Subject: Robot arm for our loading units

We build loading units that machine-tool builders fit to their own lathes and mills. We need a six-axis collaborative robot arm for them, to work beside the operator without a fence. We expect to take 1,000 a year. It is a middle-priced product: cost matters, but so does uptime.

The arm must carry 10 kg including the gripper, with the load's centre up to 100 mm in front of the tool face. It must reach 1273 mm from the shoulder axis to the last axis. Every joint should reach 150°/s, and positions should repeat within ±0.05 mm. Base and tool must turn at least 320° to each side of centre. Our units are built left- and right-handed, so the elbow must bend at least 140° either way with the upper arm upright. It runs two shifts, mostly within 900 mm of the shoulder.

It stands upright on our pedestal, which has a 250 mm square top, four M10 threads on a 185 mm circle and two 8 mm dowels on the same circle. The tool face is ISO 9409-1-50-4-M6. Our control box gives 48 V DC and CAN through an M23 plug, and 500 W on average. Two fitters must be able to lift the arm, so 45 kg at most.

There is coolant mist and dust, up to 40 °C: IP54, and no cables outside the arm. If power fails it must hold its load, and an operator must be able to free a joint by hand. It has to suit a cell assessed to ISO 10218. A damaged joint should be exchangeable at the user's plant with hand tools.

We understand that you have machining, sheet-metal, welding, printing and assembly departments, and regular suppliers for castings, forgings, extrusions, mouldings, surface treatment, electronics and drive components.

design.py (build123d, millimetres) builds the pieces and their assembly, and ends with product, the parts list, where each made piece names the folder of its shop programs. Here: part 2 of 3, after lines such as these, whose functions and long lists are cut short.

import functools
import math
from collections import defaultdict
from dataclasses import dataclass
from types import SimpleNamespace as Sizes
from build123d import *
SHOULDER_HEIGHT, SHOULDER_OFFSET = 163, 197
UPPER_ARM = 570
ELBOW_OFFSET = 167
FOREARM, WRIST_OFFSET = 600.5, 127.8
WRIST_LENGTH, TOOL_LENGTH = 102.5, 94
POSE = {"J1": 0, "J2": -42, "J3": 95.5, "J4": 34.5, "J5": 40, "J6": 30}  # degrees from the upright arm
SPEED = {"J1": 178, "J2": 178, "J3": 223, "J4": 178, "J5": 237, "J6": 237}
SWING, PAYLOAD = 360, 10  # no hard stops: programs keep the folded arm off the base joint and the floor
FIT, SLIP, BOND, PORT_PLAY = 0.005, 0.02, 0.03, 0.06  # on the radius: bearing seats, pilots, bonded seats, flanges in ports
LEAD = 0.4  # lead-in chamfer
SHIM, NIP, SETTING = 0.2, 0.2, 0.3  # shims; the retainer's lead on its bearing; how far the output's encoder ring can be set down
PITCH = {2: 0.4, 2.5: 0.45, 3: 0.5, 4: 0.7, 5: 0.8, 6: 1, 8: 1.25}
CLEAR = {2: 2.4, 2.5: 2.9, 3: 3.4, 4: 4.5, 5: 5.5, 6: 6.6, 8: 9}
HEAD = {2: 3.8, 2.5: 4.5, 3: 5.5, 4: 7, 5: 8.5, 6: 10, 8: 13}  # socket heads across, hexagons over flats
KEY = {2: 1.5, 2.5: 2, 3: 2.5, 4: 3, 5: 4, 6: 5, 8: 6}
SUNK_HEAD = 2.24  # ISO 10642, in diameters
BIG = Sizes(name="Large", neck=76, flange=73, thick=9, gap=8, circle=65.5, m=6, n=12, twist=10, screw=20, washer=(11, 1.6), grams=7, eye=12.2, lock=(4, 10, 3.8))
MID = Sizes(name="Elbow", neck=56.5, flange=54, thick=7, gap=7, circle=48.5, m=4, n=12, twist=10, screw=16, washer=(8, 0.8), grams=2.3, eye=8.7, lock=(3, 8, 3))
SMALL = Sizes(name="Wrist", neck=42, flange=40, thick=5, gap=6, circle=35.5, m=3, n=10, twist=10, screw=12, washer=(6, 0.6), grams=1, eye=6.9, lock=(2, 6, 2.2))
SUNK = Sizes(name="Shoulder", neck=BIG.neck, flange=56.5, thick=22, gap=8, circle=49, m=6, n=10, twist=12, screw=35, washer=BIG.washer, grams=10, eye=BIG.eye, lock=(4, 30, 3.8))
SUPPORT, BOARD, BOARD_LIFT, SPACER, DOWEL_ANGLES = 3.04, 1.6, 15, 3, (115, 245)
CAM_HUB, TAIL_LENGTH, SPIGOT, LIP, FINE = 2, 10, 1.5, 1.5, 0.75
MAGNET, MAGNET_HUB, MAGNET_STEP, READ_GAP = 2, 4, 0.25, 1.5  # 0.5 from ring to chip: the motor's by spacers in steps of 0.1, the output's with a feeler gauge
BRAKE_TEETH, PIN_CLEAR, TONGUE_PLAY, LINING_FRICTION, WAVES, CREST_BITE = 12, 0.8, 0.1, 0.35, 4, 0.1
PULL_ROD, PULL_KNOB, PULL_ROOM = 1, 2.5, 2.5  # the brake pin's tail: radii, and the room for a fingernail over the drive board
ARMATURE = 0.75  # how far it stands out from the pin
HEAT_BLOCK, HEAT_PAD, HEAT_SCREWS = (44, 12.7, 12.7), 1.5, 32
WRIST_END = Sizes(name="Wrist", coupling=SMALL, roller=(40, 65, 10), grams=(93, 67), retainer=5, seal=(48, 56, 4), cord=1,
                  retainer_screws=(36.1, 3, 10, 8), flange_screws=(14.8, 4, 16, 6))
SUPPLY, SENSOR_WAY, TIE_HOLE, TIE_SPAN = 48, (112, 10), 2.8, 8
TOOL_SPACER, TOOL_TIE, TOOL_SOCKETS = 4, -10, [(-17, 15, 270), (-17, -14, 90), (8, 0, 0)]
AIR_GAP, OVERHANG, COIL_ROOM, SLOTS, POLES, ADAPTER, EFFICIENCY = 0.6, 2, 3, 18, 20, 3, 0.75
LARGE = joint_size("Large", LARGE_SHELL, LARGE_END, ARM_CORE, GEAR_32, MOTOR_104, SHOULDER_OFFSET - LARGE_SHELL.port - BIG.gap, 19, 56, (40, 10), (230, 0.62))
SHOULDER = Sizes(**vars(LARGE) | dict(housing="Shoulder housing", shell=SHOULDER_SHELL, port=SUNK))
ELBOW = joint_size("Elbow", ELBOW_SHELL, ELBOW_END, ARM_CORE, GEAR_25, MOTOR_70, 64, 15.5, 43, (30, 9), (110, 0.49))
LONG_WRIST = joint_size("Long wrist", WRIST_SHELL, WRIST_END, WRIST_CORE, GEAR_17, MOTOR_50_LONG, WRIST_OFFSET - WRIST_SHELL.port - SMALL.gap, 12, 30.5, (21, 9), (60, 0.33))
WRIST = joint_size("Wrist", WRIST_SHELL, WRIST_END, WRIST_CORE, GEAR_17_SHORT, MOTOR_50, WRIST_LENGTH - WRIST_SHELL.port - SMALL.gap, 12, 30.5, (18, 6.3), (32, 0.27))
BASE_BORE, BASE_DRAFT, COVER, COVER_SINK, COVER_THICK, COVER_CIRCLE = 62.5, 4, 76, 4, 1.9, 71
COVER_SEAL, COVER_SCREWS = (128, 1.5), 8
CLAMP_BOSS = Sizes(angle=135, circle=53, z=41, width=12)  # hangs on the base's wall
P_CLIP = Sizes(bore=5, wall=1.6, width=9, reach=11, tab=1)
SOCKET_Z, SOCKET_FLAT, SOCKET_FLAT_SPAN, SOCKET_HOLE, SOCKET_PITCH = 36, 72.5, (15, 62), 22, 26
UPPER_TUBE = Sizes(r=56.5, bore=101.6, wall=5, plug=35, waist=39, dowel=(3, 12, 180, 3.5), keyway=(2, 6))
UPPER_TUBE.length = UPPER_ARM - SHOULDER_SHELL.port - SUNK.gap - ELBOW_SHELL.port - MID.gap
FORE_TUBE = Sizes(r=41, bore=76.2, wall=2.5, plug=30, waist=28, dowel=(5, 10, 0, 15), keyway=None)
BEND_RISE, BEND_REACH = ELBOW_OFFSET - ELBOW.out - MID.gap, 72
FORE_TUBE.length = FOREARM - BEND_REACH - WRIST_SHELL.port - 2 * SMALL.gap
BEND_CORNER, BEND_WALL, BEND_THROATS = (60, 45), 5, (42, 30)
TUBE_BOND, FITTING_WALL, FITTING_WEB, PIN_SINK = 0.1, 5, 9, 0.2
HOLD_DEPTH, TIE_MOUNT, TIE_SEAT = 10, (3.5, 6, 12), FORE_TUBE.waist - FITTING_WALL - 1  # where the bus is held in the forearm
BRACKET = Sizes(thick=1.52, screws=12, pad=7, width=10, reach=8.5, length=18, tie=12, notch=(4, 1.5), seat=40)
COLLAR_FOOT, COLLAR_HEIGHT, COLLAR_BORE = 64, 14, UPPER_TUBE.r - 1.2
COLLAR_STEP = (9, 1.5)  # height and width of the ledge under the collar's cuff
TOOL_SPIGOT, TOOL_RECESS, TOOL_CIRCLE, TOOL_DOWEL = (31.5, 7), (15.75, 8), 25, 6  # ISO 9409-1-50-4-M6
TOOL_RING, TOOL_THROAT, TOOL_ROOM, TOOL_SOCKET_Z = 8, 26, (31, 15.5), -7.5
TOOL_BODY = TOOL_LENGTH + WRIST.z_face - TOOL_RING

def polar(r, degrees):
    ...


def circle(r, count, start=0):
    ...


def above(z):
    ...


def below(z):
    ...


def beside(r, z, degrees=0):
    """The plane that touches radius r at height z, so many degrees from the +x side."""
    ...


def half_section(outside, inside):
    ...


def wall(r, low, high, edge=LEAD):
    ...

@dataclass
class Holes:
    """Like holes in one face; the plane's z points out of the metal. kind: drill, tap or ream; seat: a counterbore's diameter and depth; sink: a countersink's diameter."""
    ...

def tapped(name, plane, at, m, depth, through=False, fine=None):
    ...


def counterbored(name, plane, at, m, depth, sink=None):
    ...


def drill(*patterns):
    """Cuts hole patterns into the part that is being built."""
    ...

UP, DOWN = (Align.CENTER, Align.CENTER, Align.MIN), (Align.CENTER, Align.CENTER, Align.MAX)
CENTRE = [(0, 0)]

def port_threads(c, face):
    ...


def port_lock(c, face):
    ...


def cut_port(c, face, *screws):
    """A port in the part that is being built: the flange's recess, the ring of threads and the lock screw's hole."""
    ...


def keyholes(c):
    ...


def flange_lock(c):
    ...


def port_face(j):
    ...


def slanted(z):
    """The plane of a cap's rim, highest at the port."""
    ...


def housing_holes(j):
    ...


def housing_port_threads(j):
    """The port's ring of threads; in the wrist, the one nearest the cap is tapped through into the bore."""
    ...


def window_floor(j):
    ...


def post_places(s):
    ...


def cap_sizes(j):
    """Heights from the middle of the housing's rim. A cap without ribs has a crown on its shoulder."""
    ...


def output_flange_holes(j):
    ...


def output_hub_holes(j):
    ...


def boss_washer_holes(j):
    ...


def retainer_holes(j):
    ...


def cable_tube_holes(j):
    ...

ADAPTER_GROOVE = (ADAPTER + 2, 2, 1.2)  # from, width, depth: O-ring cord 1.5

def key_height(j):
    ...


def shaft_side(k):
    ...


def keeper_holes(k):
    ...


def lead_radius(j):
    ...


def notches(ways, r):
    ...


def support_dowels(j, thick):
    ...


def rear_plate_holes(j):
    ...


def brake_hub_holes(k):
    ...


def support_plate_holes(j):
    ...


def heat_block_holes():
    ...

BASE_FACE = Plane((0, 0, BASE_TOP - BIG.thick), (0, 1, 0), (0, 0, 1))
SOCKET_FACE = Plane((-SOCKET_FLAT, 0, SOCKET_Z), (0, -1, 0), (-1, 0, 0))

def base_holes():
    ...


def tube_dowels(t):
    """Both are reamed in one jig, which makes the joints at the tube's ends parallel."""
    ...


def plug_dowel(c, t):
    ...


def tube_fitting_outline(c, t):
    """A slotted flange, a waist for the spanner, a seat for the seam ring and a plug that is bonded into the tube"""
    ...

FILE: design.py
def bracket_threads(c):
    """On the web of a fitting of the upper arm."""
    web = tube_fitting_outline(c, UPPER_TUBE)[1][1][1]
    return tapped("tie bracket", Plane((BRACKET.seat, 0, web), (1, 0, 0), (0, 0, 1)), circle(BRACKET.screws / 2, 2, 90), 3, 5.3)


def bracket_pad():
    b = BRACKET
    with BuildSketch() as pad:
        SlotCenterToCenter(b.screws, b.pad, rotation=90)
        Rectangle(b.reach - b.thick, b.width, align=(Align.MAX, Align.CENTER))
        with Locations(*bracket_threads(MID).at):
            Circle(CLEAR[3] / 2, mode=Mode.SUBTRACT)
    return pad.sketch


def bracket_tongue():
    """From the end of the bend toward -x; its waist keeps the tie on."""
    b, (long, deep) = BRACKET, BRACKET.notch
    with BuildSketch() as tongue:
        Rectangle(b.length - b.thick, b.width, align=(Align.MAX, Align.CENTER))
        with Locations((b.thick - b.tie, 0)), GridLocations(0, b.width, 1, 2):
            Rectangle(long, 2 * deep, mode=Mode.SUBTRACT)
        fillet(tongue.vertices().filter_by(lambda v: v.X < -1), 0.7)
    return tongue.sketch


def make_tie_bracket():
    b = BRACKET
    with BuildPart() as bracket:
        extrude(bracket_pad(), b.thick)
        revolve(bracket.faces().sort_by(Axis.X)[0], Axis((b.thick - b.reach, 0, -b.thick), (0, -1, 0)), 90)
        extrude(Plane((-b.reach, 0, -b.thick), (0, 0, 1), (-1, 0, 0)) * bracket_tongue(), b.thick)
    return bracket.part


def make_tube_fitting(c, t, *holes):
    with BuildPart() as fitting:
        revolve(half_section(*tube_fitting_outline(c, t)), Axis.Z)
        extrude(keyholes(c), c.thick, dir=(0, 0, 1), mode=Mode.SUBTRACT)
        drill(flange_lock(c), plug_dowel(c, t), *holes)
    return fitting.part


def make_collar():
    """Stretched over the tube; covers the screw gap and seals on the port's shoulder."""
    r, lip, (step, ledge) = COLLAR_BORE, UPPER_TUBE.r + 1.4, COLLAR_STEP
    with BuildPart() as collar:
        with BuildSketch(Plane.XZ):
            with BuildLine():
                Polyline((lip + ledge, step), (lip + 0.3, step), (lip, COLLAR_HEIGHT), (r, COLLAR_HEIGHT), (r, 0), (COLLAR_FOOT, 0), (COLLAR_FOOT, 1))
                RadiusArc((COLLAR_FOOT, 1), (lip + ledge, step), 18)
            make_face()
        revolve(axis=Axis.Z)
    return collar.part


# ================================================================ elbow bend
BEND_IN = above(BEND_RISE - MID.thick).rotated((0, 0, 180))
BEND_OUT = Plane((BEND_REACH - SMALL.thick, 0, 0), (0, 0, -1), (1, 0, 0))


def bend_sections(inset):
    """Circles that fan about the inner corner, from the elbow joint's neck to the forearm's."""
    (x, z), sections = BEND_CORNER, []
    for angle in range(0, 91, 15):
        across, down = polar(1, angle)
        near, far = (Vector(x - (x - way * MID.neck) * across, 0, z - (z - way * SMALL.neck) * down) for way in (1, -1))
        with BuildSketch(Plane((near + far) / 2, near - far, (near - far).cross(Vector(0, -1, 0)))) as section:
            Circle((near - far).length / 2 - inset)
        sections.append(section.sketch)
    return sections


def bend_skin(longer=0):
    x, z = BEND_CORNER
    with BuildPart() as skin:
        loft(bend_sections(0))
        with Locations((0, 0, z)):
            Cylinder(MID.neck, BEND_RISE - z + longer, align=UP)
        with Locations(Plane((x, 0, 0), (0, 0, 1), (1, 0, 0))):
            Cylinder(SMALL.neck, BEND_REACH - x + longer, align=UP)
    return skin.part


def bend_room(longer=0):
    """The cored way, which leaves a thick ring for the threads behind each port."""
    with BuildPart() as room:
        loft(bend_sections(BEND_WALL))
        with Locations((0, 0, BEND_CORNER[1])):
            Cylinder(MID.neck - BEND_WALL, BEND_IN.origin.Z - MID.screw - BEND_CORNER[1], align=UP)
        split(bisect_by=BEND_OUT.offset(1 - SMALL.screw), keep=Keep.BOTTOM)
        with Locations((0, 0, 20)):
            Cylinder(BEND_THROATS[0], BEND_RISE - 20 + longer, align=UP)
        with Locations(Plane((20, 0, 0), (0, 0, -1), (1, 0, 0))):
            Cylinder(BEND_THROATS[1], BEND_REACH - 20 + longer, align=UP)
    return room.part


def make_elbow_bend():
    with BuildPart() as bend:
        add(bend_skin())
        add(bend_room(), mode=Mode.SUBTRACT)
        cut_port(MID, BEND_IN)
        cut_port(SMALL, BEND_OUT)
    return bend.part


# ================================================================ tool flange
TOOL_SCREWS = circle(SMALL.circle, SMALL.n // 2, SMALL.twist + 180 / SMALL.n)
TOOL_BOARD_HOLES = [(0, 24), (0, -24), (-24, 0)]


def tool_ring_outline():
    """The port's face is at z = 0; the flange body goes on below."""
    return ([(TOOL_ROOM[0] - SLIP, -TOOL_RING - SPIGOT, LEAD), (TOOL_ROOM[0] - SLIP, -TOOL_RING), *wall(SMALL.neck, -TOOL_RING, SMALL.thick, 0.3)],
            [*wall(TOOL_THROAT, -TOOL_RING - SPIGOT, 0), (SMALL.flange, 0), (SMALL.flange, SMALL.thick, LEAD)])


def tool_ring_holes():
    return [tapped("coupling screws", Plane.XY, circle(SMALL.circle, SMALL.n, SMALL.twist), SMALL.m, TOOL_RING, True), counterbored("body screws", Plane.XY, TOOL_SCREWS, 3, TOOL_RING)]


def make_tool_ring():
    with BuildPart() as ring:
        revolve(half_section(*tool_ring_outline()), Axis.Z)
        drill(*tool_ring_holes(), port_lock(SMALL, Plane.XY))
    return ring.part


def tool_flange_outline():
    (spigot, high), (recess, deep), (room, floor), face = TOOL_SPIGOT, TOOL_RECESS, TOOL_ROOM, -TOOL_BODY
    return ([(spigot - FIT, face, 0.5), (spigot - FIT, face + high), (SMALL.neck, face + high, 1.5), (SMALL.neck, 0, 0.3)],
            [(recess, face, 0.5), (recess, face + deep), (0, face + deep), (0, -floor), (room, -floor), (room, 0, LEAD)])


def tool_flange_holes():
    return Sizes(tool=tapped("ISO 9409-1 screws", below(-TOOL_BODY), circle(TOOL_CIRCLE, 4, 45), 6, 9),
                 dowel=Holes("ISO 9409-1 dowel", below(-TOOL_BODY), [(TOOL_CIRCLE, 0)], TOOL_DOWEL, 6, "ream", False),
                 ring=tapped("rear ring screws", Plane.XY, TOOL_SCREWS, 3, 6.5),
                 board=tapped("tool board", above(-TOOL_ROOM[1]), TOOL_BOARD_HOLES, 2, 5.5),
                 socket=tapped("M8 socket", beside(SMALL.neck - 1, TOOL_SOCKET_Z), CENTRE, 8, SMALL.neck - TOOL_ROOM[0], True, FINE),
                 spot=Holes("socket seat", beside(SMALL.neck, TOOL_SOCKET_Z), CENTRE, 12.5, 1, "flat", False))


def make_tool_flange():
    with BuildPart() as flange:
        revolve(half_section(*tool_flange_outline()), Axis.Z)
        drill(*vars(tool_flange_holes()).values())
    return flange.part


# ================================================================ circuit boards
def drive_board_plan(j):
    s = j.shell
    with BuildSketch() as plan:
        Circle(s.bore - 1.5)
        add(notches([(0, *s.way), (270, s.board.notches[0], s.leads + 2), (SENSOR_WAY[0], s.board.notches[1], SENSOR_WAY[1])], s.r), mode=Mode.SUBTRACT)
        Circle(j.core.tube + 1, mode=Mode.SUBTRACT)
        with Locations((0, j.core.pin[0])):
            Circle(PULL_KNOB + 0.5, mode=Mode.SUBTRACT)
        with Locations(*post_places(s)):
            Circle(s.posts[1] / 2 + 0.15, mode=Mode.SUBTRACT)
        with Locations(*[(x, 0) for x in s.board.ties]), GridLocations(0, TIE_SPAN, 1, 2):
            Circle(TIE_HOLE / 2, mode=Mode.SUBTRACT)
    return plan.sketch


def encoder_board_plan(k):
    with BuildSketch() as plan:
        RectangleRounded(*k.encoder, 3)
        Circle(k.tube + 1, mode=Mode.SUBTRACT)
        with Locations(*k.encoder_holes):
            Circle(1.1, mode=Mode.SUBTRACT)
    return plan.sketch


def tool_board_plan():
    with BuildSketch() as plan:
        Circle(TOOL_ROOM[0] - 1)
        add(notches([(0, 21, 14)], SMALL.neck), mode=Mode.SUBTRACT)
        with Locations(*TOOL_BOARD_HOLES):
            Circle(1.1, mode=Mode.SUBTRACT)
        with Locations((TOOL_TIE, 0)), GridLocations(0, TIE_SPAN, 1, 2):
            Circle(TIE_HOLE / 2, mode=Mode.SUBTRACT)
    return plan.sketch


def make_board(plan):
    with BuildPart() as board:
        extrude(plan, BOARD)
    return board.part


# ================================================================ bought parts
# Catalogue sizes; hollow wave generators, 48 V windings, solenoids, magnet rings, shims, linings, pads and wave springs are ordered to these sizes.
def make_ring(inner, outer, height, edge=0):
    with BuildPart() as ring:
        revolve(half_section(wall(outer, 0, height, edge), wall(inner, 0, height, edge)), Axis.Z)
    return ring.part


def make_ball_ring(bore, outside, width, outer):
    race, pitch, ball = bore / 2 + 0.16 * (outside - bore), (bore + outside) / 4, 0.12 * (outside - bore)
    with BuildPart() as ring:
        add(make_ring(race + 0.2, outside / 2, width, 0.2) if outer else make_ring(bore / 2, race, width, 0.1))
        if outer:  # the shields lie under the faces
            with Locations((0, 0, 0), (0, 0, width)):
                Cylinder(2 * pitch - race, 0.4, mode=Mode.SUBTRACT)
        with Locations((0, 0, width / 2)):
            Torus(pitch, ball if outer else ball + 0.03, mode=Mode.ADD if outer else Mode.SUBTRACT)
    return ring.part


def make_screw(standard, m, length):
    with BuildPart() as screw:
        revolve(half_section([(m / 2, -length, 0.12 * m), (m / 2, 0)], wall(0, -length, 0, 0)), Axis.Z)
        top, key = 0, m / 2
        if standard == "ISO10642":
            key = 0.65 * m
            Cone(m / 2, SUNK_HEAD * m / 2, (SUNK_HEAD - 1) * m / 2, align=DOWN)
        if standard == "ISO4762":
            top, key = m, KEY[m]
            revolve(half_section([(HEAD[m] / 2, 0), (HEAD[m] / 2, m, 0.08 * m)], wall(0, 0, m, 0)), Axis.Z)
        if standard == "ISO7380":
            top, key = 0.55 * m, KEY[m] - 0.5
            revolve(half_section([(0.95 * m, 0), (0.95 * m, 0.1 * m), (0.75 * m, 0.38 * m), (0.45 * m, top)], wall(0, 0, top, 0)), Axis.Z)
        with BuildSketch(above(top)):
            RegularPolygon(key / 2, 6, major_radius=False)
        extrude(amount=-0.55 * (top or m), mode=Mode.SUBTRACT)
    return screw.part


def make_coupling_screw(c):
    """ISO 10644: a hexagon screw with a captive washer, which lies on z = 0."""
    across, thick = c.washer
    with BuildPart() as screw:
        revolve(half_section([(c.m / 2, thick - c.screw, 0.12 * c.m), (c.m / 2, 0), *wall(across / 2, 0, thick, 0)], wall(0, thick - c.screw, thick, 0)), Axis.Z)
        with BuildSketch(above(thick)):
            RegularPolygon(HEAD[c.m] / 2, 6, major_radius=False)
        extrude(amount={3: 2, 4: 2.8, 6: 4}[c.m])
    return screw.part


def make_dowel(d, length):
    with BuildPart() as pin:
        revolve(half_section(wall(d / 2, 0, length, 0.1 * d), wall(0, 0, length, 0)), Axis.Z)
    return pin.part


def make_key(k):
    width, length, _ = k.key
    with BuildPart() as key:
        with BuildSketch():
            SlotOverall(length, width)
        extrude(amount=width)
    return key.part


def make_heat_pad():
    with BuildPart() as pad:
        Box(*HEAT_BLOCK[:2], HEAT_PAD, align=UP)
    return pad.part


def make_standoff(m, length):
    with BuildPart() as post:
        with BuildSketch():
            RegularPolygon(HEAD[m] / 2, 6, major_radius=False)
        extrude(amount=length)
        Cylinder(m / 2, 2 * m, align=DOWN)
        drill(Holes("thread", above(length), CENTRE, m, 2 * m + 1))
    return post.part


def make_o_ring(bore, cord):
    with BuildPart() as ring:
        Torus((bore + cord) / 2, cord / 2)
    return ring.part


def make_lip_seal(bore, outside, width):
    """Open toward +z."""
    r, outer = bore / 2, outside / 2 + 0.05
    with BuildPart() as seal:
        with BuildSketch(Plane.XZ):
            Polygon((r + 0.8, 0), (outer, 0), (outer, width), (outer - 1, width), (outer - 1, 1), (r + 1.5, 1), (r + 1, width - 0.3), (r + 0.3, width - 0.3), (r - 0.15, 0.7 * width), align=None)
        revolve(axis=Axis.Z)
    return seal.part


def make_roller_ring(e, outer):
    bore, outside, width = e.roller
    pitch, mid, roller = (bore + outside) / 4 - 0.3, width / 2, 0.27 * width
    with BuildPart() as ring:
        if outer:
            r = pitch + 0.25
            revolve(half_section(wall(outside / 2, 0, width, 0.5), [(r, 0), (r, mid - roller), (r + roller, mid), (r, mid + roller), (r, width)]), Axis.Z)
        else:
            r = pitch - 0.25
            revolve(half_section([(r, 0), (r, mid - roller - 0.45), (r + roller + 0.45, mid), (r, mid + roller + 0.45), (r, width)], wall(bore / 2, 0, width, 0.5)), Axis.Z)
    return ring.part


def make_bearing_shim(e):
    return make_ring(e.roller[0] / 2 + 0.05, e.seal[0] / 2 - 0.5, SHIM)


def make_circular_spline(g):
    r, m, _, count = g.screws
    with BuildPart() as ring:
        revolve(half_section(wall(g.spline[0], 0, g.spline[1]), wall(g.teeth + 0.05, 0, g.spline[1], 0)), Axis.Z)
        drill(Holes("screws", below(0), circle(r, count, 180 / count), m + 0.5, g.spline[1]))
    return ring.part


def make_flexspline(g):
    r, top, (boss, thick), skin = g.teeth - 0.05, g.cup + g.spline[1], g.boss, 0.5
    with BuildPart() as cup:
        revolve(half_section([(boss, 0), (boss, 1), (r - 0.3, 1, 1), (r - 0.3, g.cup - 0.5), (r, g.cup), (r, top)],
                             [(g.bore, 0), (g.bore, thick), (boss, thick), (boss, 1 + skin), (r - 0.3 - skin, 1 + skin, 0.7), (r - 0.3 - skin, top)]), Axis.Z)
        drill(Holes("screws", below(0), circle(g.boss_screws[0], g.boss_screws[3], 180 / g.boss_screws[3]), g.boss_screws[1] + 0.5, thick))
    return cup.part


def make_friction_shim(j):
    """The boss's screws alone hold the gear's peak torque. Diamond grains take the place of dowels against a collision."""
    with BuildPart() as shim:
        add(make_ring(j.gear.bore + 0.1, j.gear.boss[0], SHIM))
        with Locations(*boss_washer_holes(j).at):
            Hole(boss_washer_holes(j).d / 2)
    return shim.part


def make_wave_generator(j):
    """Cam, flexible bearing and a short hub that points into the cup, bored and keywayed for a hollow shaft."""
    g, k, width = j.gear, j.core, j.gear.spline[1]
    balls, ball, hub, (key, _, seat) = 0.82 * g.teeth, 0.05 * g.teeth, k.nose + 4, k.key
    with BuildPart() as cam:
        revolve(half_section([(hub, -CAM_HUB, LEAD), (hub, 0), *wall(g.teeth - 0.9, 0, width, 0.3)], wall(k.nose, -CAM_HUB, width, 0.1)), Axis.Z)
        for low in (0, 0.7 * width):  # between the races
            revolve(half_section(wall(balls + ball, low, low + 0.3 * width, 0), wall(balls - ball, low, low + 0.3 * width, 0)), Axis.Z, mode=Mode.SUBTRACT)
        with Locations((k.nose, 0, -CAM_HUB)):
            Box(2 * (key - seat + 0.2), key, CAM_HUB + width, align=UP, mode=Mode.SUBTRACT)
    return cam.part


def make_stator(j):
    with BuildPart() as stack:
        add(make_ring(j.motor.gap, j.shell.stator, j.motor.stack))
        with PolarLocations(j.motor.gap, SLOTS):
            Box(2.4, 1.2, j.motor.stack, align=UP, mode=Mode.SUBTRACT)
    return stack.part


def make_windings(j):
    m = j.motor
    with BuildPart() as coils:
        for low, tip in ((-m.coil, -m.coil), (m.stack, m.stack + m.coil)):
            revolve(half_section(wall(j.shell.stator - m.rim, low, low + m.coil, 1), wall(m.gap + 1.3, low, low + m.coil, 1)), Axis.Z)
            with Locations((0, 0, tip)), PolarLocations(lead_radius(j), SLOTS):
                Box(j.shell.stator - m.gap, 0.8, 1.4 * m.coil, mode=Mode.SUBTRACT)
    return coils.part


def make_rotor(m):
    r, length = m.gap - AIR_GAP, m.stack + 2 * OVERHANG
    with BuildPart() as rotor:
        add(make_ring(m.bore, r, length))
        with PolarLocations(r, POLES):
            Box(r - m.bore, 0.5, length, align=UP, mode=Mode.SUBTRACT)
    return rotor.part


def make_circlip(groove, thick):
    r = groove / 2
    with BuildPart() as clip:
        with BuildSketch():
            Circle(r + 2 * thick)
            with Locations((r + 1.9, 2), (r + 1.9, -2)):
                Circle(1.6)
                Circle(0.8, mode=Mode.SUBTRACT)
            Circle(r, mode=Mode.SUBTRACT)
            with Locations((r, 0)):
                Rectangle(r, 1, mode=Mode.SUBTRACT)
        extrude(amount=thick)
    return clip.part


def pin_tip(k):
    """Where the drawn-in pin ends, from the support plate's top."""
    return k.z_star + k.star[2] + PIN_CLEAR - k.z_support - SUPPORT


def make_solenoid(k):
    (d, height, nose), pin, stroke = k.solenoid, k.pin[1] / 2, k.pin[2]
    low = pin_tip(k) + 1
    with BuildPart() as case:
        revolve(half_section([(nose / 2, low, LEAD), (nose / 2, 0), *wall(d / 2, 0, height)],
                             [(pin + BOND, low), (pin + BOND, 1), *wall(pin + ARMATURE + 0.05, 1, 7 + stroke, 0), *wall(PULL_ROD + 0.1, 7 + stroke, height, 0)]), Axis.Z)
        with Locations((0, 0, height)), GridLocations(d, 0, 2, 1):  # spanner flats
            Box(2, d, 4, align=DOWN, mode=Mode.SUBTRACT)
    return case.part


def make_solenoid_nut(k):
    with BuildPart() as nut:
        with BuildSketch():
            RegularPolygon(k.nut[0] / 2, 6, major_radius=False)
            Circle(k.solenoid[2] / 2, mode=Mode.SUBTRACT)
        extrude(amount=k.nut[1])
    return nut.part


def make_spring_washer(bore, outside, height):
    return make_ring(bore / 2, outside / 2, height)


def clutch_spring(k):
    return 2 * k.pilot + 0.4, 2 * k.disc[0] - 0.6, k.clutch[0]


def make_clutch_spring(j):
    """Two turns of flat wire, crest to crest. Its crests press on the hub and the pressure ring."""
    bore, outside, height = clutch_spring(j.core)
    rise = (height + 3 * CREST_BITE) / 2 - j.strip
    with BuildPart() as spring:
        for low, phase in ((-CREST_BITE, 0), ((height - CREST_BITE) / 2, 180)):
            rims = [Edge.make_spline([(*polar(d / 2, angle), low + rise / 2 + polar(rise / 2, WAVES * angle + phase)[1]) for angle in range(0, 360, 15)], periodic=True) for d in (bore, outside)]
            add(Solid.extrude(Face.make_surface_from_curves(*rims), (0, 0, j.strip)))
    return spring.part


def make_lining(k):
    return make_ring(k.pilot + 0.1, k.disc[0], k.clutch[2])


def make_brake_pin(k):
    """Its tail ends in a knob over the drive board: with the cap off and the arm propped, a pull on it frees the joint without power."""
    pin, stroke = k.pin[1] / 2, k.pin[2]
    knob = BOARD_LIFT + BOARD + PULL_ROOM + stroke
    with BuildPart() as plunger:
        revolve(half_section([(pin, pin_tip(k), 0.3), (pin, 1 + stroke), *wall(pin + ARMATURE, 1 + stroke, 7 + stroke, 0), *wall(PULL_ROD, 7 + stroke, knob, 0), *wall(PULL_KNOB, knob, knob + 2)],
                             wall(0, pin_tip(k), knob + 2, 0)), Axis.Z)
    return plunger.part


def magnet_set_thread(k):
    return tapped("set screw", beside(k.tube + 4, MAGNET + MAGNET_HUB / 2), CENTRE, 2.5, 4.4, True)


def make_output_magnet(k):
    top = MAGNET + MAGNET_HUB
    with BuildPart() as ring:
        revolve(half_section([*wall(k.magnet[1], 0, MAGNET, 0.2), (k.tube + 4, MAGNET), (k.tube + 4, top, 0.3)], wall(k.tube - MAGNET_STEP + FIT, 0, top, 0)), Axis.Z)
        drill(magnet_set_thread(k))
    return ring.part


def make_tie_mount():
    """A saddle whose adhesive pad follows the fitting's bore."""
    high, wide, long = TIE_MOUNT
    with BuildPart() as mount:
        with Locations((TIE_SEAT, 0)):
            Box(2 * high, wide, long)
        Cylinder(TIE_SEAT, long, rotation=(0, 0, 180), mode=Mode.INTERSECT)
        with Locations((TIE_SEAT - high / 2, 0)):
            Box(1.2, wide, 3, mode=Mode.SUBTRACT)
    return mount.part


def make_p_clip():
    """Its tabs lie on z = 0 round the screw; the lined loop runs along y."""
    c, r = P_CLIP, P_CLIP.bore / 2 + P_CLIP.wall
    with BuildPart() as clip:
        with BuildSketch(Plane.XZ):
            with Locations((-c.reach, 0)):
                Rectangle(c.reach, c.tab, align=Align.MIN)
            with Locations((-c.reach, r)):
                Circle(r)
                Circle(c.bore / 2, mode=Mode.SUBTRACT)
        extrude(amount=c.width / 2, both=True)
        Cylinder(c.width / 2, c.tab, align=UP)
        Hole(CLEAR[4] / 2)
    return clip.part


SOCKET_TAIL, TOOL_SOCKET_TAIL = 14, 9


def make_base_socket():
    """Flange socket with a threaded shell; the flange lies on z = 0."""
    with BuildPart() as socket:
        with BuildSketch():
            RectangleRounded(SOCKET_PITCH + 7, SOCKET_PITCH + 7, 3)
            with GridLocations(SOCKET_PITCH, SOCKET_PITCH, 2, 2):
                Circle(1.6, mode=Mode.SUBTRACT)
        extrude(amount=2.5)
        revolve(half_section([(10.8, -SOCKET_TAIL, 0.5), (10.8, 10), *wall(15, 10, 19, 1)], [(0, -SOCKET_TAIL), (0, 8), (9.5, 8), (9.5, 19, 0.5)]), Axis.Z)
        with Locations((0, 0, 8)), GridLocations(5, 5, 2, 2):  # power
            Cylinder(1, 8, align=UP)
        with Locations((0, 6, 8)), GridLocations(5, 0, 2, 1):  # CAN
            Cylinder(0.5, 8, align=UP)
        with Locations((0, 0, 10)), PolarLocations(15.4, 16):
            Cylinder(1.2, 9, align=UP, mode=Mode.SUBTRACT)
    return socket.part


def make_tool_socket():
    with BuildPart() as socket:
        revolve(half_section([(4, -TOOL_SOCKET_TAIL, LEAD), (4, 4), *wall(5.5, 4, 12, 0.5)], [(0, -TOOL_SOCKET_TAIL), (0, 6), (3, 6), (3, 12, 0.3)]), Axis.Z)
        with BuildSketch():
            RegularPolygon(5, 6, major_radius=False)
        extrude(amount=3)
        with Locations((0, 0, 6)), Locations((0, 0), *circle(1.8, 7)):
            Cylinder(0.3, 4.5, align=UP)
        with Locations((0, 0, 4)), PolarLocations(5.7, 24):  # knurl
            Cylinder(0.5, 8, align=UP, mode=Mode.SUBTRACT)
    return socket.part


# ================================================================ where the joints stand
def leaning(degrees):
    return Vector(math.sin(math.radians(degrees)), 0, math.cos(math.radians(degrees)))


FRONT = Vector(0, -1, 0)
UPPER_WAY, FORE_WAY, WRIST_WAY = leaning(POSE["J2"]), leaning(POSE["J2"] + POSE["J3"]), leaning(POSE["J2"] + POSE["J3"] + POSE["J4"])
TOOL_WAY = FRONT.rotate(Axis((0, 0, 0), WRIST_WAY), POSE["J5"])

# A housing's frame: z toward its cap, x toward its port.
J1 = Plane((0, 0, SHOULDER_HEIGHT), FRONT, (0, 0, 1))
J2 = Plane(J1.origin + FRONT * SHOULDER_OFFSET, UPPER_WAY, FRONT)
J3 = Plane(J2.origin + UPPER_WAY * UPPER_ARM, -UPPER_WAY, FRONT)
BEND = Plane(J3.origin - FRONT * ELBOW_OFFSET, FORE_WAY, FRONT)
J4 = Plane(BEND.origin + FORE_WAY * FOREARM, -FORE_WAY, -FRONT)
J5 = Plane(J4.origin + FRONT * WRIST_OFFSET, -FRONT, -WRIST_WAY)
J6 = Plane(J5.origin + WRIST_WAY * WRIST_LENGTH, -WRIST_WAY, -TOOL_WAY)
TOOL = Plane(J6.origin - TOOL_WAY * WRIST.z_face, WRIST_WAY.rotate(Axis((0, 0, 0), TOOL_WAY), POSE["J6"]), -TOOL_WAY)
TOOL_POINT = J6.origin + TOOL_WAY * TOOL_LENGTH


def within(frame, plane):
    return Plane(frame.location * plane.location)


def turned(frame, degrees):
    return Plane(frame.location * Rot(0, 0, degrees))


def listed(vector):
    return [round(v, 5) for v in vector]


def point(frame, x, y, z):
    return listed(frame.from_local_coords((x, y, z)))


def heading(frame, x, y, z):
    return listed(frame.x_dir * x + frame.y_dir * y + frame.z_dir * z)


def threads(*patterns):
    return [{"male": False, "d": h.d, "pitch": h.pitch, "from": point(h.plane, x, y, 0), "to": point(h.plane, x, y, -h.depth)} for h in patterns if h.kind == "tap" for x, y in h.at]


def stud(d, pitch, length):
    return [{"male": True, "d": d, "pitch": pitch, "from": [0, 0, 0], "to": [0, 0, -length]}]


# ================================================================ parts list: each copy's place, body and joins
ORANGE, BLACK, ANODISED, BLACK_PLASTIC = "#f7931e paint", "#16181c paint", "#1b1d21 anodised", "#16181c plastic"
ZINC_FLAKE, BLACK_NICKEL = "#24262a zinc flake", "#24262a nickel"
CAST, BAR, STRONG_BAR, SHEET, STEEL, ALLOY_STEEL = "aluminium A356", "aluminium 6061-T6", "aluminium 7075-T6", "aluminium 5052-H32", "steel C45", "alloy steel 42CrMo4"
SCREW_NAMES = {"ISO4762": "Cap screw", "ISO10642": "Countersunk screw", "ISO4026": "Set screw", "ISO7380": "Button screw"}
PIECES, PLACES, BODIES, JOINS, JOINTS, COUPLES, STOPS, DRIVES = {}, defaultdict(list), defaultdict(list), [], [], [], [], []


def made(name, material, finish, *holes, **more):
    PIECES[name] = {"folder": name.lower().replace(" ", "_"), "material": material, "finish": finish, **({"threads": threads(*holes)} if holes else {}), **more}
    return name


def bought(name, sold_as, material, finish, grams, **more):
    PIECES[name] = {"bought": sold_as, "material": material, "finish": finish, "grams": grams, **more}
    return name


def place(piece, body, frame, x=0, y=0, z=0):
    PLACES[piece].append(frame.location * Pos(x, y, z))
    BODIES[body].append(f"{piece}-{len(PLACES[piece])}")
    return BODIES[body][-1]


def screws(standard, m, length, body, face, at=CENTRE):
    name = f"{SCREW_NAMES[standard]} M{m}x{length}"
    PIECES[name] = {"bought": f"{standard} M{m}x{length}", "finish": ZINC_FLAKE}
    return [place(name, body, face, x, y) for x, y in at]


def dowels(d, length, body, face, into, at=CENTRE):
    """Pressed into a copy, each with its outer end on the face."""
    PIECES[name := f"Dowel {d}x{length}"] = {"bought": f"ISO2338 {d}x{length}"}
    pins = [place(name, body, face, x, y, -length) for x, y in at]
    JOINS.extend([pin, into, "press"] for pin in pins)
    return put(pins, face.z_dir, length + 10)


def put(copies, way=None, travel=40, **more):
    return {"put": [copies] if isinstance(copies, str) else list(copies), **({"from": listed(way), "travel": travel} if way is not None else {}), **more}


def drive_in(standard, m, length, body, face, at=CENTRE, travel=60):
    return put(screws(standard, m, length, body, face, at), face.z_dir, travel)


def aside(name, steps, way, travel, **more):
    return [{"group": name, "steps": steps}, put("@" + name, way, travel, **more)]


def ball_bearing(code, sizes, inner_body, outer_body, frame, z):
    entry = {"bought": f"BEARING {code}"} if code.startswith("68") else {"bought": "ball bearing {} 2RS, {} x {} x {}".format(code, *sizes), "material": "bearing steel", "finish": "ground steel", "grams": {"6700": 0.9, "6702": 1.6}[code]}
    PIECES[f"Bearing {code} inner ring"] = PIECES[f"Bearing {code} outer ring"] = entry
    return place(f"Bearing {code} inner ring", inner_body, frame, z=z), place(f"Bearing {code} outer ring", outer_body, frame, z=z)


def o_ring(bore, cord, body, frame, z):
    PIECES[name := f"O-ring {bore:g}x{cord:g}"] = {"bought": f"ORING {bore:g}x{cord:g}", "material": "rubber NBR"}
    return place(name, body, frame, z=z)


def standoffs(s, length, body, frame, z):
    m = s.posts[1]
    piece = bought(f"Standoff M{m}x{length}", f"hexagon standoff M{m} x {length}, male and female", "nickel-plated brass", "nickel", round(0.019 * m * m * length, 1),
                   threads=stud(m, PITCH[m], 2 * m) + threads(tapped("thread", above(length), CENTRE, m, 2 * m + 1)))
    return [place(piece, body, frame, x, y, z) for x, y in post_places(s)]

def gear_name(g):
    return f"strain wave reducer, {g.kind} component set {g.size}, {g.ratio} to 1, {g.rated} N m rated, {g.average} permissible average, {g.peak} peak, hollow wave generator"


def fit_flexspline(a):
    """The flexspline on the output hub."""
    j, out, up = a.size, a.out_frame, a.frame.z_dir
    g = j.gear
    hub = place(made(f"{j.name} output hub", STEEL, "steel", *output_hub_holes(j)), a.out_body, out, z=j.z_roller)
    a.cup = place(bought(f"{j.name} flexspline", gear_name(g), "alloy steel", "bright steel", g.grams[1]), a.out_body, out, z=j.z_cup)
    grip = place(bought(f"{j.name} friction shim", f"diamond-coated friction shim {2 * g.bore} x {2 * g.boss[0]:g} x {SHIM}", "steel", "grey steel", round(g.boss[0] ** 2 / 320, 1)), a.out_body, out, z=j.z_cup - SHIM)
    washer = place(made(f"{j.name} boss washer", STEEL, "steel"), a.out_body, out, z=j.z_cup + g.boss[1])
    return [put(hub), put(grip, up), put(a.cup, up), put(washer, up, 60),
            drive_in("ISO4762", *g.boss_screws[1:3], a.out_body, out.offset(j.z_cup + g.boss[1] + g.washer), boss_washer_holes(j).at)]


def fit_motor(a):
    """Stator, shaft, rear plate and gear. Both bearings are pressed on at the bench. The circular spline goes over the round cup first, and the wave generator is turned as it enters."""
    j, f, up = a.size, a.frame, a.frame.z_dir
    s, k, g, m, keyed = j.shell, j.core, j.gear, j.motor, turned(a.frame, 180)
    motor = f"frameless torque motor {2 * s.stator:g} x {m.stack}, 48 V, {m.torque} N m, {m.amps} A, {m.rpm} rpm"
    a.stator = place(bought(f"{j.name} stator", motor, "laminated silicon steel", "steel", m.grams[0]), a.body, f, z=j.z_stator)
    a.windings = place(bought(f"{j.name} windings", motor, "copper, potted", "copper", m.grams[1]), a.body, f, z=j.z_stator)
    a.rotor = place(bought(f"{j.name} rotor", motor, "steel ring with neodymium magnets", "nickel", m.grams[2]), a.spins, f, z=j.z_stator - OVERHANG)
    a.shaft = place(made(f"{j.name} motor shaft", ALLOY_STEEL, "ground steel"), a.spins, keyed)
    adapter = place(made(f"{j.name} adapter plate", BAR, "aluminium"), a.body, f, z=j.z_adapter)
    seal = place(bought(f"{k.name} shaft seal", "radial shaft seal {} x {} x {}".format(*k.seal), "rubber NBR", "black rubber", 2), a.body, within(f, below(j.z_shoulder - 1)))
    ring = o_ring(2 * j.ledge - 2.5, 1.5, a.body, f, j.z_adapter + ADAPTER_GROOVE[0] + ADAPTER_GROOVE[1] / 2)
    front, back = (ball_bearing(k.code, k.bearing, a.spins, a.body, f, z) for z in (j.z_front, j.z_back))
    a.cam = place(bought(f"{j.name} wave generator", gear_name(g), "bearing steel", "bright steel", g.grams[2]), a.spins, keyed, z=j.z_spline)
    key = place(bought(f"{k.name} key", "parallel key DIN6885 A {0} x {0} x {1}, steel C45".format(*k.key), STEEL, "steel", round(k.key[0] ** 2 * k.key[1] / 135, 1)),
                a.spins, within(keyed, shaft_side(k)), key_height(j), 0, -k.key[2])
    clip = place(bought(f"{k.name} circlip", f"external circlip DIN 471, {2 * k.nose} x {k.clip[1]}", "spring steel", "blackened steel", 1, flexible=True), a.spins, f, z=j.z_spline - CAM_HUB - k.clip[1])
    spline = place(bought(f"{j.name} circular spline", gear_name(g), "ductile iron", "grey steel", g.grams[0]), a.body, f, z=j.z_spline)
    spring = place(bought(f"{k.name} wave spring", "{} {} x {}, free height 3, working height {}, {} N".format(k.spring_kind, *k.spring, k.newtons), "spring steel", "blackened steel", 1, flexible=True),
                   a.body, f, z=j.z_shoulder if k.keeper else j.z_back + k.bearing[2])
    a.rear = place(made(f"{s.name} rear plate", BAR, "aluminium", *rear_plate_holes(j)), a.body, f, z=s.rear)
    JOINS.extend([[a.stator, a.housing, "glue"], [a.rotor, a.shaft, "glue"], [seal, adapter, "press"], [front[0], a.shaft, "press"], [back[0], a.shaft, "press"],
                  [a.cam, a.shaft, "press"], [clip, a.shaft, "snap"]])
    holes, rotor = housing_holes(j), [put(a.shaft), put(a.rotor, up, 60), put(front, -up, 60)]
    nose = [*aside(f"{a.name} adapter", [put(adapter), put(seal, -up, 15), put(ring, up, 15), *([put(spring, up)] if k.keeper else [])], -up, 100),
            put(key, path=[listed(keyed.x_dir * 6), listed(-up * 100)]), put(a.cam, -up, 100), put(clip, -up, 100)]
    gear = [*fit_flexspline(a), put(spline, up)]
    plate = [put(a.rear), dowels(*k.dowel, a.body, f.offset(s.rear + k.dowel[1]), a.rear, support_dowels(j, k.floor).at)]
    plate_screws = drive_in("ISO4762", *s.rear_screws[1:], a.body, f.offset(s.rear + k.floor), holes.rear.at)
    gear_screws = drive_in("ISO4762", *g.screws[1:3], a.body, within(f, below(j.z_spline)), holes.gear.at, 100)
    if k.keeper:  # the shaft comes with its rear plate from the cap's side; its tail stands on the anvil for the wave generator
        steps = [*aside(f"{a.name} motor shaft", [*rotor, *clamp_bearing(a, plate, back)], up, 140), plate_screws, *nose, *aside(f"{a.name} gear", gear, -up, 100), gear_screws]
    else:
        gear += aside(f"{a.name} motor shaft", [*rotor, put(back, up, 60), *nose], up, 60)
        steps = [*aside(f"{a.name} gear", gear, -up, 170), gear_screws, put(spring, up, 70), *aside(f"{a.name} rear plate", plate, up, 70), plate_screws]
    return [put([a.stator, a.windings], up, 110), *steps]


def clamp_bearing(a, plate, bearing):
    """The keeper clamps the rear bearing's outer ring in the rear plate. Its inner ring is then pressed on the shaft, with a circlip behind it."""
    k, up = a.size.core, a.frame.z_dir
    face = a.frame.offset(a.size.z_back + k.bearing[2])
    clip = place(bought("Bearing circlip", f"external circlip DIN 471, {k.bearing[0]} x {k.keeper.clip[1]}", "spring steel", "blackened steel", 1.9, flexible=True), a.spins, face)
    keeper = place(made("Bearing keeper", BAR, "aluminium"), a.body, face)
    JOINS.append([clip, a.shaft, "snap"])
    clamp = [put(bearing, up), put(keeper, up), drive_in("ISO10642", *k.keeper.screws[1:], a.body, face.offset(k.keeper.thick), keeper_holes(k).at)]
    return [*aside(f"{a.name} rear plate", [*plate, *clamp], up, 70), put(clip, up, 30)]


def fit_output(a):
    """Crossed roller bearing, retainer and slotted flange."""
    j, f, out, up = a.size, a.frame, a.out_frame, a.frame.z_dir
    e = j.end
    roller = "crossed roller bearing {} x {} x {}, split outer ring".format(*e.roller)
    outer = place(bought(f"{e.name} roller bearing outer ring", roller, "bearing steel", "ground steel", e.grams[0]), a.body, f, z=j.z_roller)
    inner = place(bought(f"{e.name} roller bearing inner ring", roller, "bearing steel", "ground steel", e.grams[1]), a.out_body, out, z=j.z_roller)
    shim = place(bought(f"{e.name} bearing shim", f"shim ring {e.roller[0]} x {e.seal[0] - 1} x {SHIM}, chosen to nip the inner ring by 0.02", "steel", "steel", round(e.roller[0] / 45, 1)), a.out_body, out, z=j.z_roller - SHIM)
    ring = o_ring(e.roller[1], e.cord, a.body, f, j.z_roller + 0.4 * e.cord)
    a.retainer = place(made(f"{e.name} retainer", STRONG_BAR, ANODISED), a.body, f, z=j.z_roller)
    seal = place(bought(f"{e.name} output seal", "radial shaft seal {} x {} x {}".format(*e.seal), "rubber NBR", "black rubber", round(e.seal[0] * e.seal[2] / 35)), a.body, f, z=j.z_roller - e.seal[2] - 0.5)
    a.flange = place(made(f"{e.name} output flange", *((STRONG_BAR, ANODISED) if e is WRIST_END else (STEEL, BLACK_NICKEL)), *output_flange_holes(j), flange_lock(j.coupling)), a.out_body, out, z=j.z_face)
    JOINS.append([seal, a.retainer, "press"])
    rim, face = retainer_holes(j), output_flange_holes(j)[0]
    return [put([outer, inner], -up), put(shim, -up), put(ring, -up, 20), *aside(f"{a.name} retainer", [put(a.retainer), put(seal, up, 15)], -up, 30),
            drive_in("ISO4762", *e.retainer_screws[1:3], a.body, within(f.offset(j.z_roller), rim.plane.offset(-rim.seat[1])), rim.at), put(a.flange, -up),
            drive_in("ISO4762", *e.flange_screws[1:3], a.out_body, within(out.offset(j.z_face), face.plane.offset(-face.seat[1])), face.at)]


def fit_clutch(a):
    """The brake hub with its clutch, built and tried on the bench. Its pin enters the shaft's slot, and it is bonded against the shoulder."""
    j, up = a.size, a.frame.z_dir
    k, rear = j.core, a.frame.offset(j.shell.rear)
    keyed, (preload, drive_pin) = turned(rear, 180), brake_hub_holes(k)
    hub = place(made(f"{k.name} brake hub", STEEL, "steel", preload), a.spins, keyed, z=k.z_hub)
    wave = "crest-to-crest wave spring {:g} x {:g}, working height {}, free height {}, wire {} thick, {} N".format(*clutch_spring(k), 2 * k.clutch[0], j.strip, j.clutch)
    spring = place(bought(f"{j.name} clutch spring", wave, "spring steel", "blackened steel", round(j.strip * k.pilot ** 2 / 45, 1), flexible=True), a.spins, keyed, z=k.z_spring)
    pressure = place(made(f"{k.name} pressure ring", "spring steel", "steel"), a.spins, keyed, z=k.z_spring + k.clutch[0])
    lining = bought(f"{k.name} friction washer", f"dry aramid friction washer {2 * k.pilot + 0.2:g} x {2 * k.disc[0]:g} x {k.clutch[2]}, friction {LINING_FRICTION}", "phenolic laminate", "brown plastic", round(k.pilot ** 3 / 9000, 1))
    linings = [place(lining, a.spins, keyed, z=z - k.clutch[2]) for z in (k.z_star, k.z_land)]
    star = place(made(f"{k.name} toothed ring", "spring steel", "blackened steel"), a.spins, turned(keyed, 180 / BRAKE_TEETH), z=k.z_star)  # a gap lies under the pin
    ring = place(made(f"{k.name} preload ring", "spring steel", "steel"), a.spins, keyed, z=k.z_land)
    tail = ball_bearing(k.tail_code, k.tail, a.out_body, a.spins, rear, k.z_encoder - READ_GAP - k.tail[2])
    magnet = place(bought(f"{k.name} motor encoder ring", f"two-track magnet ring {2 * k.magnet[1]} x {2 * k.magnet[0]} x {MAGNET}", "steel with bonded ferrite", "dark grey steel", k.magnet[1] - 10), a.spins, rear, z=k.z_encoder - READ_GAP - MAGNET)
    JOINS.extend([[hub, a.shaft, "glue"], [tail[1], hub, "press"], [magnet, hub, "glue"], *[[copy, star, "glue"] for copy in linings]])
    steps = [put(hub), dowels(*k.drive_pin, a.spins, within(keyed.offset(k.z_hub), drive_pin.plane.offset(-2 * PIN_SINK)), hub), put(spring, up), put(pressure, up),
             *aside(f"{a.name} toothed ring", [put(star), put(linings[0], -up), put(linings[1], up)], up, 40), put(ring, up),
             drive_in("ISO7380" if preload.d == 3 else "ISO4762", *k.preload_screws[1:], a.spins, keyed.offset(k.z_land + k.preload), preload.at), put(tail, up), put(magnet, up)]
    return aside(f"{a.name} brake hub", steps, up, 60)


def fit_brake(a):
    """Cable tube, and the support plate with solenoid and heat block."""
    j, up = a.size, a.frame.z_dir
    s, k, rear = j.shell, j.core, a.frame.offset(j.shell.rear)
    tube_seat, deck = a.out_frame.offset(j.z_face + k.tube_sink), k.z_support + SUPPORT
    a.tube = place(made(f"{j.name} cable tube", STEEL, "steel"), a.out_body, tube_seat)
    a.support = place(made(f"{s.name} support plate", BAR, "aluminium", *support_plate_holes(j)), a.body, rear, z=k.z_support)
    solenoid = f"tubular pull solenoid 48 V, 2 W, {k.solenoid[0]} x {k.solenoid[1]}, spring-extended brake pin with pull knob, stroke {k.pin[2]}"
    where = (rear, 0, k.pin[0], deck)
    a.solenoid = place(bought(f"{k.name} brake solenoid", solenoid, "steel and copper", "zinc steel", round(k.solenoid[0] ** 2 / 14), threads=stud(k.solenoid[2], FINE, -pin_tip(k) - 1)), a.body, *where)
    pin = place(bought(f"{k.name} brake pin", solenoid, "hardened steel", "ground steel", k.pin[1] - 1), f"{a.name} brake pin", *where)
    nut = place(bought(f"{k.name} solenoid nut", "thin panel nut M{}x{}, hexagon {}, {} thick, brass".format(k.solenoid[2], FINE, *k.nut), "brass", "nickel", 0.8,
                       threads=threads(tapped("thread", above(k.nut[1]), CENTRE, k.solenoid[2], k.nut[1], True, FINE))), a.body, rear, 0, k.pin[0], k.z_support - k.nut[1])
    JOINTS.append({"name": f"{a.name} brake", "type": "slide", "on": a.body, "moves": f"{a.name} brake pin", "at": point(*where), "axis": listed(-up), "range": [0, k.pin[2]], "holds_by": [a.solenoid, pin]})
    STOPS.extend({"joint": f"{a.name} brake", "at": end, "between": [pin, a.solenoid]} for end in (0, k.pin[2]))
    support = [put(a.support), put([a.solenoid, pin], up), put(nut, -up)]
    if s.board.cooled:
        under = Plane(rear.location * Pos(0, s.board.row, deck))
        block = place(made("Heat block", BAR, "aluminium", heat_block_holes()), a.body, under)
        pad = place(bought("Heat pad", "soft insulating thermal gap pad {} x {} x {}, 5 W/mK, self-adhesive".format(*HEAT_BLOCK[:2], HEAT_PAD), "silicone", "grey rubber", 2), a.body, under, z=HEAT_BLOCK[2])
        JOINS.append([pad, block, "glue"])
        support += [put(block, up), drive_in("ISO7380", 3, 8, a.body, within(under, below(-SUPPORT)), heat_block_holes().at), put(pad, up)]
    return [put(a.tube, -up, 190), drive_in("ISO4762", *k.tube_screws[1:], a.out_body, within(tube_seat, cable_tube_holes(j).plane), cable_tube_holes(j).at),
            put(standoffs(s, k.lift, a.body, rear, k.floor), up, 60), *aside(f"{a.name} support", support, up, 60)]


def fit_electronics(a):
    """Encoder board, output encoder ring, cable bushes, drive board and cap posts."""
    j, up = a.size, a.frame.z_dir
    s, k, rear, tail = j.shell, j.core, a.frame.offset(j.shell.rear), turned(a.frame, 200).offset(j.shell.rear + j.core.z_magnet)
    spacers = [place(bought("Spacer", f"spacer sleeve 4 x 2.2 x {SPACER}", "PA6", "white plastic", 0.1), a.body, rear, x, y, k.z_support + SUPPORT) for x, y in k.encoder_holes]
    a.encoder = place(made(f"{k.name} encoder board", "FR4", "green"), a.body, rear, z=k.z_encoder)
    magnet = place(bought(f"{k.name} output encoder ring", f"two-track magnet ring {2 * k.magnet[1]} on a hub, absolute 18 bit", "steel with bonded ferrite", "dark grey steel", 2 * k.magnet[1] - 17, threads=threads(magnet_set_thread(k))), a.out_body, tail)
    bush = made(f"{k.name} cable bush", "TPU", "light grey plastic")
    a.bushes = [place(bush, a.out_body, rear, z=k.z_bush), place(bush, a.out_body, within(a.out_frame, below(j.z_face + k.tube_sink - k.tube_flange[1])))]
    a.board = place(made(f"{s.name} drive board", "FR4", "green"), a.body, rear, z=k.z_board)
    JOINS.extend([copy, a.tube, "press"] for copy in a.bushes)
    return [put(standoffs(s, BOARD_LIFT, a.body, rear, k.z_support + SUPPORT), up), put(spacers, up), put(a.encoder, up),
            drive_in("ISO4762", 2, 8, a.body, rear.offset(k.z_encoder + BOARD), k.encoder_holes), put(magnet, up),
            drive_in("ISO4026", 2.5, 4, a.out_body, within(tail, beside(k.tube - MAGNET_STEP + 4, MAGNET + MAGNET_HUB / 2)), travel=80), put(a.bushes[0], up), put(a.bushes[1], -up),
            put(a.board, up), put(standoffs(s, s.posts[3], a.body, rear, k.z_board + BOARD), up)]


def joint_module(name, size, frame, body, out_body, port):
    """One joint, built and tried alone. port: the face that its output flange lies on."""
    a = Sizes(name=name, size=size, frame=frame, body=body, out_body=out_body, spins=f"{name} rotor", out_frame=Plane(frame.origin, port.x_dir, frame.z_dir), port=within(frame, port_face(size)))
    a.housing = place(made(size.housing, CAST, ORANGE, *housing_port_threads(size), *vars(housing_holes(size)).values()), body, frame)
    housing_moves = LINKS.index(body) > LINKS.index(out_body)
    on, moves = sorted((body, out_body), key=LINKS.index)
    hinge = {"type": "hinge", "at": listed(frame.origin), "axis": listed(AXES[name])}
    JOINTS.extend([{"name": name, **hinge, "on": on, "moves": moves, "range": [-SWING - POSE[name], SWING - POSE[name]]}, {"name": a.spins, **hinge, "on": body, "moves": a.spins}])
    a.steps = [put(a.housing), *fit_motor(a), *fit_output(a), *fit_clutch(a), *fit_brake(a), *fit_electronics(a)]
    gear = size.gear
    COUPLES.append({"follows": a.spins, "drive": name, "ratio": gear.ratio if housing_moves else -gear.ratio, "between": [a.cam, a.cup], "unit": True})
    # Rated: what motor and gear give without end. At full level reach J2 and J3 stand above the gears' 2000 rpm rating, which shortens their life.
    DRIVES.append({"joint": name, "by": [a.stator, a.rotor], "rated": min(gear.average, size.motor.torque * gear.ratio * EFFICIENCY), "peak": gear.peak, "speed": SPEED[name], "brake": True})
    return a


def line_window(a):
    a.liner = place(made(f"{a.size.shell.name} window liner", "PA6", "white plastic"), a.body, within(a.frame, window_floor(a.size)))
    return put(a.liner, a.port.z_dir, 60)


def standing_screws(c, body, face):
    """Hexagon screws that stand in a port before the slotted flange goes over their heads."""
    screw = bought(f"Hexagon screw M{c.m}x{c.screw}", f"hexagon screw with captive hardened washer, ISO 10644, M{c.m} x {c.screw}, class 10.9, zinc flake coated", "steel", ZINC_FLAKE, c.grams,
                   threads=stud(c.m, PITCH[c.m], c.screw - c.washer[1]))
    return put([place(screw, body, face, x, y, c.thick) for x, y in port_threads(c, face).at], face.z_dir, 30)


def lock_screw(c, body, face):
    """Its cone centres in the port's rim, and so clocks the flange before the coupling's screws are tightened."""
    return drive_in("ISO10642", *c.lock[:2], body, port_lock(c, face).plane, travel=c.lock[1] + 10)


def mate(name, steps, c, face, body, brings_port=False):
    """Mates a group at a port and turns it home. After the lock screw, a spanner tightens the standing screws through the gap."""
    way = -face.z_dir if brings_port else face.z_dir
    return [*aside(name, steps, way, 40, turn={"at": listed(face.origin), "axis": listed(way), "angle": -c.twist}), lock_screw(c, body, face)]


def couple(name, steps, c, face, body, ring_body, brings_port=False):
    """Mates a group, and covers the gap with ring and band."""
    seam = within(face, below(c.thick + c.gap))
    ring = place(made(f"{c.name} seam ring", "acetal (POM)", BLACK_PLASTIC, flexible=True), ring_body, seam)
    band = place(made(f"{c.name} seam band", "rubber NBR", "black rubber"), ring_body, seam)
    JOINS.append([band, ring, "press"])
    return [*mate(name, steps, c, face, body, brings_port), put(ring, in_place="opened"), put(band, in_place="opened")]


def fit_cap(a):
    s, up = a.size.shell, a.frame.z_dir
    gasket = place(made(f"{s.name} cap gasket", "foam", "black foam"), a.body, within(a.frame, slanted(s.rim)))
    a.cap = place(made(f"{s.name} cap", "PC-ABS", BLACK_PLASTIC), a.body, a.frame, z=s.rim)
    JOINS.append([gasket, a.housing, "glue"])
    return [put(gasket, up, 70), put(a.cap, up, 70), drive_in("ISO4762", s.posts[1], 8, a.body, a.frame.offset(s.rim + cap_sizes(a.size).seat), post_places(s), 30)]


def pin_tube(t, body, tube, frame):
    """The dowels go in before the glue sets."""
    holes = tube_dowels(t)
    return dowels(*t.dowel[:2], body, within(frame, holes.plane.offset(-PIN_SINK)), tube, holes.at)


def upper_arm_end(piece, material, c, port):
    """A fitting of the upper arm with its tie bracket, and the dowel that enters the tube's keyway."""
    t, holes = UPPER_TUBE, bracket_threads(c)
    end = Sizes(fitting=place(made(piece, material, ANODISED, flange_lock(c), holes), "upper arm", port), seat=within(port, holes.plane))
    end.bracket = place(made("Tie bracket", SHEET, "aluminium"), "upper arm", end.seat)
    end.steps = [put(end.fitting), dowels(*t.dowel[:2], "upper arm", within(port, plug_dowel(c, t).plane.offset(t.keyway[0])), end.fitting),
                 put(end.bracket, port.z_dir, 60), drive_in("ISO7380", 3, 6, "upper arm", end.seat.offset(BRACKET.thick), holes.at)]
    return end


LINKS = ["base", "shoulder", "upper arm", "forearm", "wrist 1", "wrist 2", "tool flange"]
AXES = {"J1": J1.z_dir, "J2": -FRONT, "J3": -FRONT, "J4": -FRONT, "J5": WRIST_WAY, "J6": TOOL_WAY}
BEND_PORT, FORE_PORT = within(BEND, BEND_IN), within(BEND, BEND_OUT)

base = place(made("Base", CAST, BLACK, port_threads(BIG, BASE_FACE), *vars(base_holes()).values()), "base", Plane.XY)
base_socket = place(bought("Base socket", "M23 flange socket, 4 power contacts of 28 A each, 2 signal contacts and an earth contact on its shell, IP67, with gasket", "nickel-plated brass", "nickel", 60), "base", SOCKET_FACE)
CLAMP_SEAT = Plane((*polar(CLAMP_BOSS.circle, CLAMP_BOSS.angle), CLAMP_BOSS.z), polar(1, CLAMP_BOSS.angle), (0, 0, -1))
base_clamp = place(bought("Base cable clamp", f"rubber-lined P-clip DIN 3016, {P_CLIP.bore} x {P_CLIP.width}", "galvanised steel", "zinc steel", 3), "base", CLAMP_SEAT)
base_seal = o_ring(*COVER_SEAL, "base", Plane.XY, COVER_SINK + 0.4 * COVER_SEAL[1])
base_cover = place(made("Base cover", SHEET, ANODISED), "base", Plane.XY, z=COVER_SINK - COVER_THICK)
j1 = joint_module("J1", LARGE, J1, "shoulder", "base", BASE_FACE)
j2 = joint_module("J2", SHOULDER, J2, "upper arm", "shoulder", j1.port)
j3 = joint_module("J3", ELBOW, J3, "upper arm", "forearm", BEND_PORT)
j4 = joint_module("J4", LONG_WRIST, J4, "forearm", "wrist 1", within(J5, port_face(WRIST)))
j5 = joint_module("J5", WRIST, J5, "wrist 1", "wrist 2", within(J6, port_face(WRIST)))
j6 = joint_module("J6", WRIST, J6, "wrist 2", "tool flange", TOOL)
MODULES = [j1, j2, j3, j4, j5, j6]

arm_foot, arm_head = upper_arm_end("Upper arm foot", BAR, SUNK, j2.port), upper_arm_end("Upper arm fitting", STRONG_BAR, MID, j3.port)
upper_tube = place(made("Upper arm tube", BAR, ORANGE), "upper arm", j2.port, z=SUNK.thick + SUNK.gap)
collar = place(made("Shoulder collar", "rubber NBR", "black rubber"), "upper arm", j2.port, z=SUNK.thick)
elbow_bend = place(made("Elbow bend", CAST, ORANGE, port_threads(MID, BEND_IN), port_threads(SMALL, BEND_OUT)), "forearm", BEND)
fore_fittings = [place(made("Forearm fitting", STRONG_BAR, ANODISED, flange_lock(SMALL)), "forearm", face) for face in (FORE_PORT, j4.port)]
tie_mounts = [place(bought("Tie mount", "adhesive cable tie mount {2} x {1} x {0}".format(*TIE_MOUNT), "PA6", "white plastic", 0.25), "forearm", face, z=HOLD_DEPTH) for face in (FORE_PORT, j4.port)]
JOINS.extend([mount, fitting, "glue"] for mount, fitting in zip(tie_mounts, fore_fittings))
fore_tube = place(made("Forearm tube", BAR, ORANGE), "forearm", FORE_PORT, z=SMALL.thick + SMALL.gap)
JOINS.extend([[arm_foot.fitting, upper_tube, "glue"], [arm_head.fitting, upper_tube, "glue"], [collar, upper_tube, "press"], *[[fitting, fore_tube, "glue"] for fitting in fore_fittings]])  # the collar is stretched on

TOOL_BACK = TOOL.offset(-TOOL_RING)
TOOL_FLOOR, TOOL_SOCKET = TOOL_BACK.offset(-TOOL_ROOM[1]), within(TOOL_BACK, tool_flange_holes().socket.plane)
tool_ring = place(made("Tool rear ring", BAR, ORANGE, *tool_ring_holes()), "tool flange", TOOL)
tool_flange = place(made("Tool flange", STRONG_BAR, ANODISED, *vars(tool_flange_holes()).values()), "tool flange", TOOL_BACK)
tool_socket = place(bought("Tool socket", "M8 panel socket, 8 poles, 1.5 A, with leads", "nickel-plated brass", "nickel", 8, threads=stud(8, FINE, TOOL_SOCKET_TAIL)), "tool flange", TOOL_SOCKET)
tool_spacers = [place(bought("Long spacer", f"spacer sleeve 4 x 2.2 x {TOOL_SPACER}", "PA6", "white plastic", 0.1), "tool flange", TOOL_FLOOR, x, y) for x, y in TOOL_BOARD_HOLES]
tool_board = place(made("Tool board", "FR4", "green"), "tool flange", TOOL_FLOOR, z=TOOL_SPACER)
tool_steps = [put(tool_flange), put(tool_spacers, TOOL.z_dir), put(tool_board, TOOL.z_dir), drive_in("ISO4762", 2, 10, "tool flange", TOOL_FLOOR.offset(TOOL_SPACER + BOARD), TOOL_BOARD_HOLES),
              put(tool_socket, TOOL.x_dir), put(tool_ring, TOOL.z_dir), drive_in("ISO4762", 3, 10, "tool flange", TOOL.offset(-tool_ring_holes()[1].seat[1]), TOOL_SCREWS),
              standing_screws(SMALL, "tool flange", TOOL)]

# The castings are solution treated, quenched and aged to T6 before they are machined; their threads shear at 160 MPa or more.
# Socket screws are class 12.9. Those of the circular splines and retainers have 1.6 to 3 d of thread in the castings and take 1.6 (M3), 3.6 (M4) and 7 N m (M5):
# 2.7, 4.5 and 7 kN, against 6.5, 13 and 14 kN that strip them. The splines then hold by friction 1.8 times their gears' peak torque or more.
# The couplings' screws take 1.4 (M3), 3.5 (M4) and 10 N m (M6), which presses their washers on with about 200 MPa.
# All go in with a sealing threadlocker, which also shuts the tapped holes that break through. Port faces get a film of flange sealant.
ORDER = [
    put(base), put(base_socket, SOCKET_FACE.z_dir), drive_in("ISO7380", 3, 8, "base", SOCKET_FACE.offset(2.5), base_holes().socket_screws.at), standing_screws(BIG, "base", BASE_FACE),
    put(base_clamp, CLAMP_SEAT.z_dir, 60), drive_in("ISO4762", 4, 10, "base", CLAMP_SEAT.offset(P_CLIP.tab)),
    *couple("J1", [*j1.steps, line_window(j1), standing_screws(BIG, "shoulder", j1.port)], BIG, BASE_FACE, "base", "shoulder"),
    *couple("J2", [*j2.steps, standing_screws(SUNK, "upper arm", j2.port)], BIG, j1.port, "shoulder", "upper arm"),
    *mate("upper arm", [put(upper_tube), *aside("foot", arm_foot.steps, -UPPER_WAY, 60), *aside("fitting", arm_head.steps, UPPER_WAY, 60)], SUNK, j2.port, "upper arm"),
    put(collar, UPPER_WAY, UPPER_ARM),
    *couple("J3", [*j3.steps, standing_screws(MID, "upper arm", j3.port)], MID, j3.port, "upper arm", "upper arm", True),
    *couple("bend", [put(elbow_bend), standing_screws(MID, "forearm", BEND_PORT), standing_screws(SMALL, "forearm", FORE_PORT)], MID, BEND_PORT, "forearm", "upper arm", True),
    *couple("forearm", [put(fore_tube), put(fore_fittings[0], -FORE_WAY, 60), put(fore_fittings[1], FORE_WAY, 60), pin_tube(FORE_TUBE, "forearm", fore_tube, FORE_PORT.offset(SMALL.thick + SMALL.gap)),
                        put(tie_mounts[0], -FORE_WAY), put(tie_mounts[1], FORE_WAY)], SMALL, FORE_PORT, "forearm", "forearm"),
    *couple("J4", [*j4.steps, standing_screws(SMALL, "forearm", j4.port)], SMALL, j4.port, "forearm", "forearm", True),
    *couple("J5", [*j5.steps, line_window(j5), standing_screws(SMALL, "wrist 1", j5.port)], SMALL, j5.port, "wrist 1", "forearm", True),
    *couple("J6", [*j6.steps, line_window(j6), standing_screws(SMALL, "wrist 2", j6.port)], SMALL, j6.port, "wrist 2", "wrist 1", True),
    *couple("tool", tool_steps, SMALL, TOOL, "tool flange", "wrist 2", True),
    *[step for a in MODULES for step in fit_cap(a)],
    put(base_seal, -J1.z_dir), put(base_cover, -J1.z_dir), drive_in("ISO7380", 3, 8, "base", below(COVER_SINK - COVER_THICK), base_holes().cover.at)]
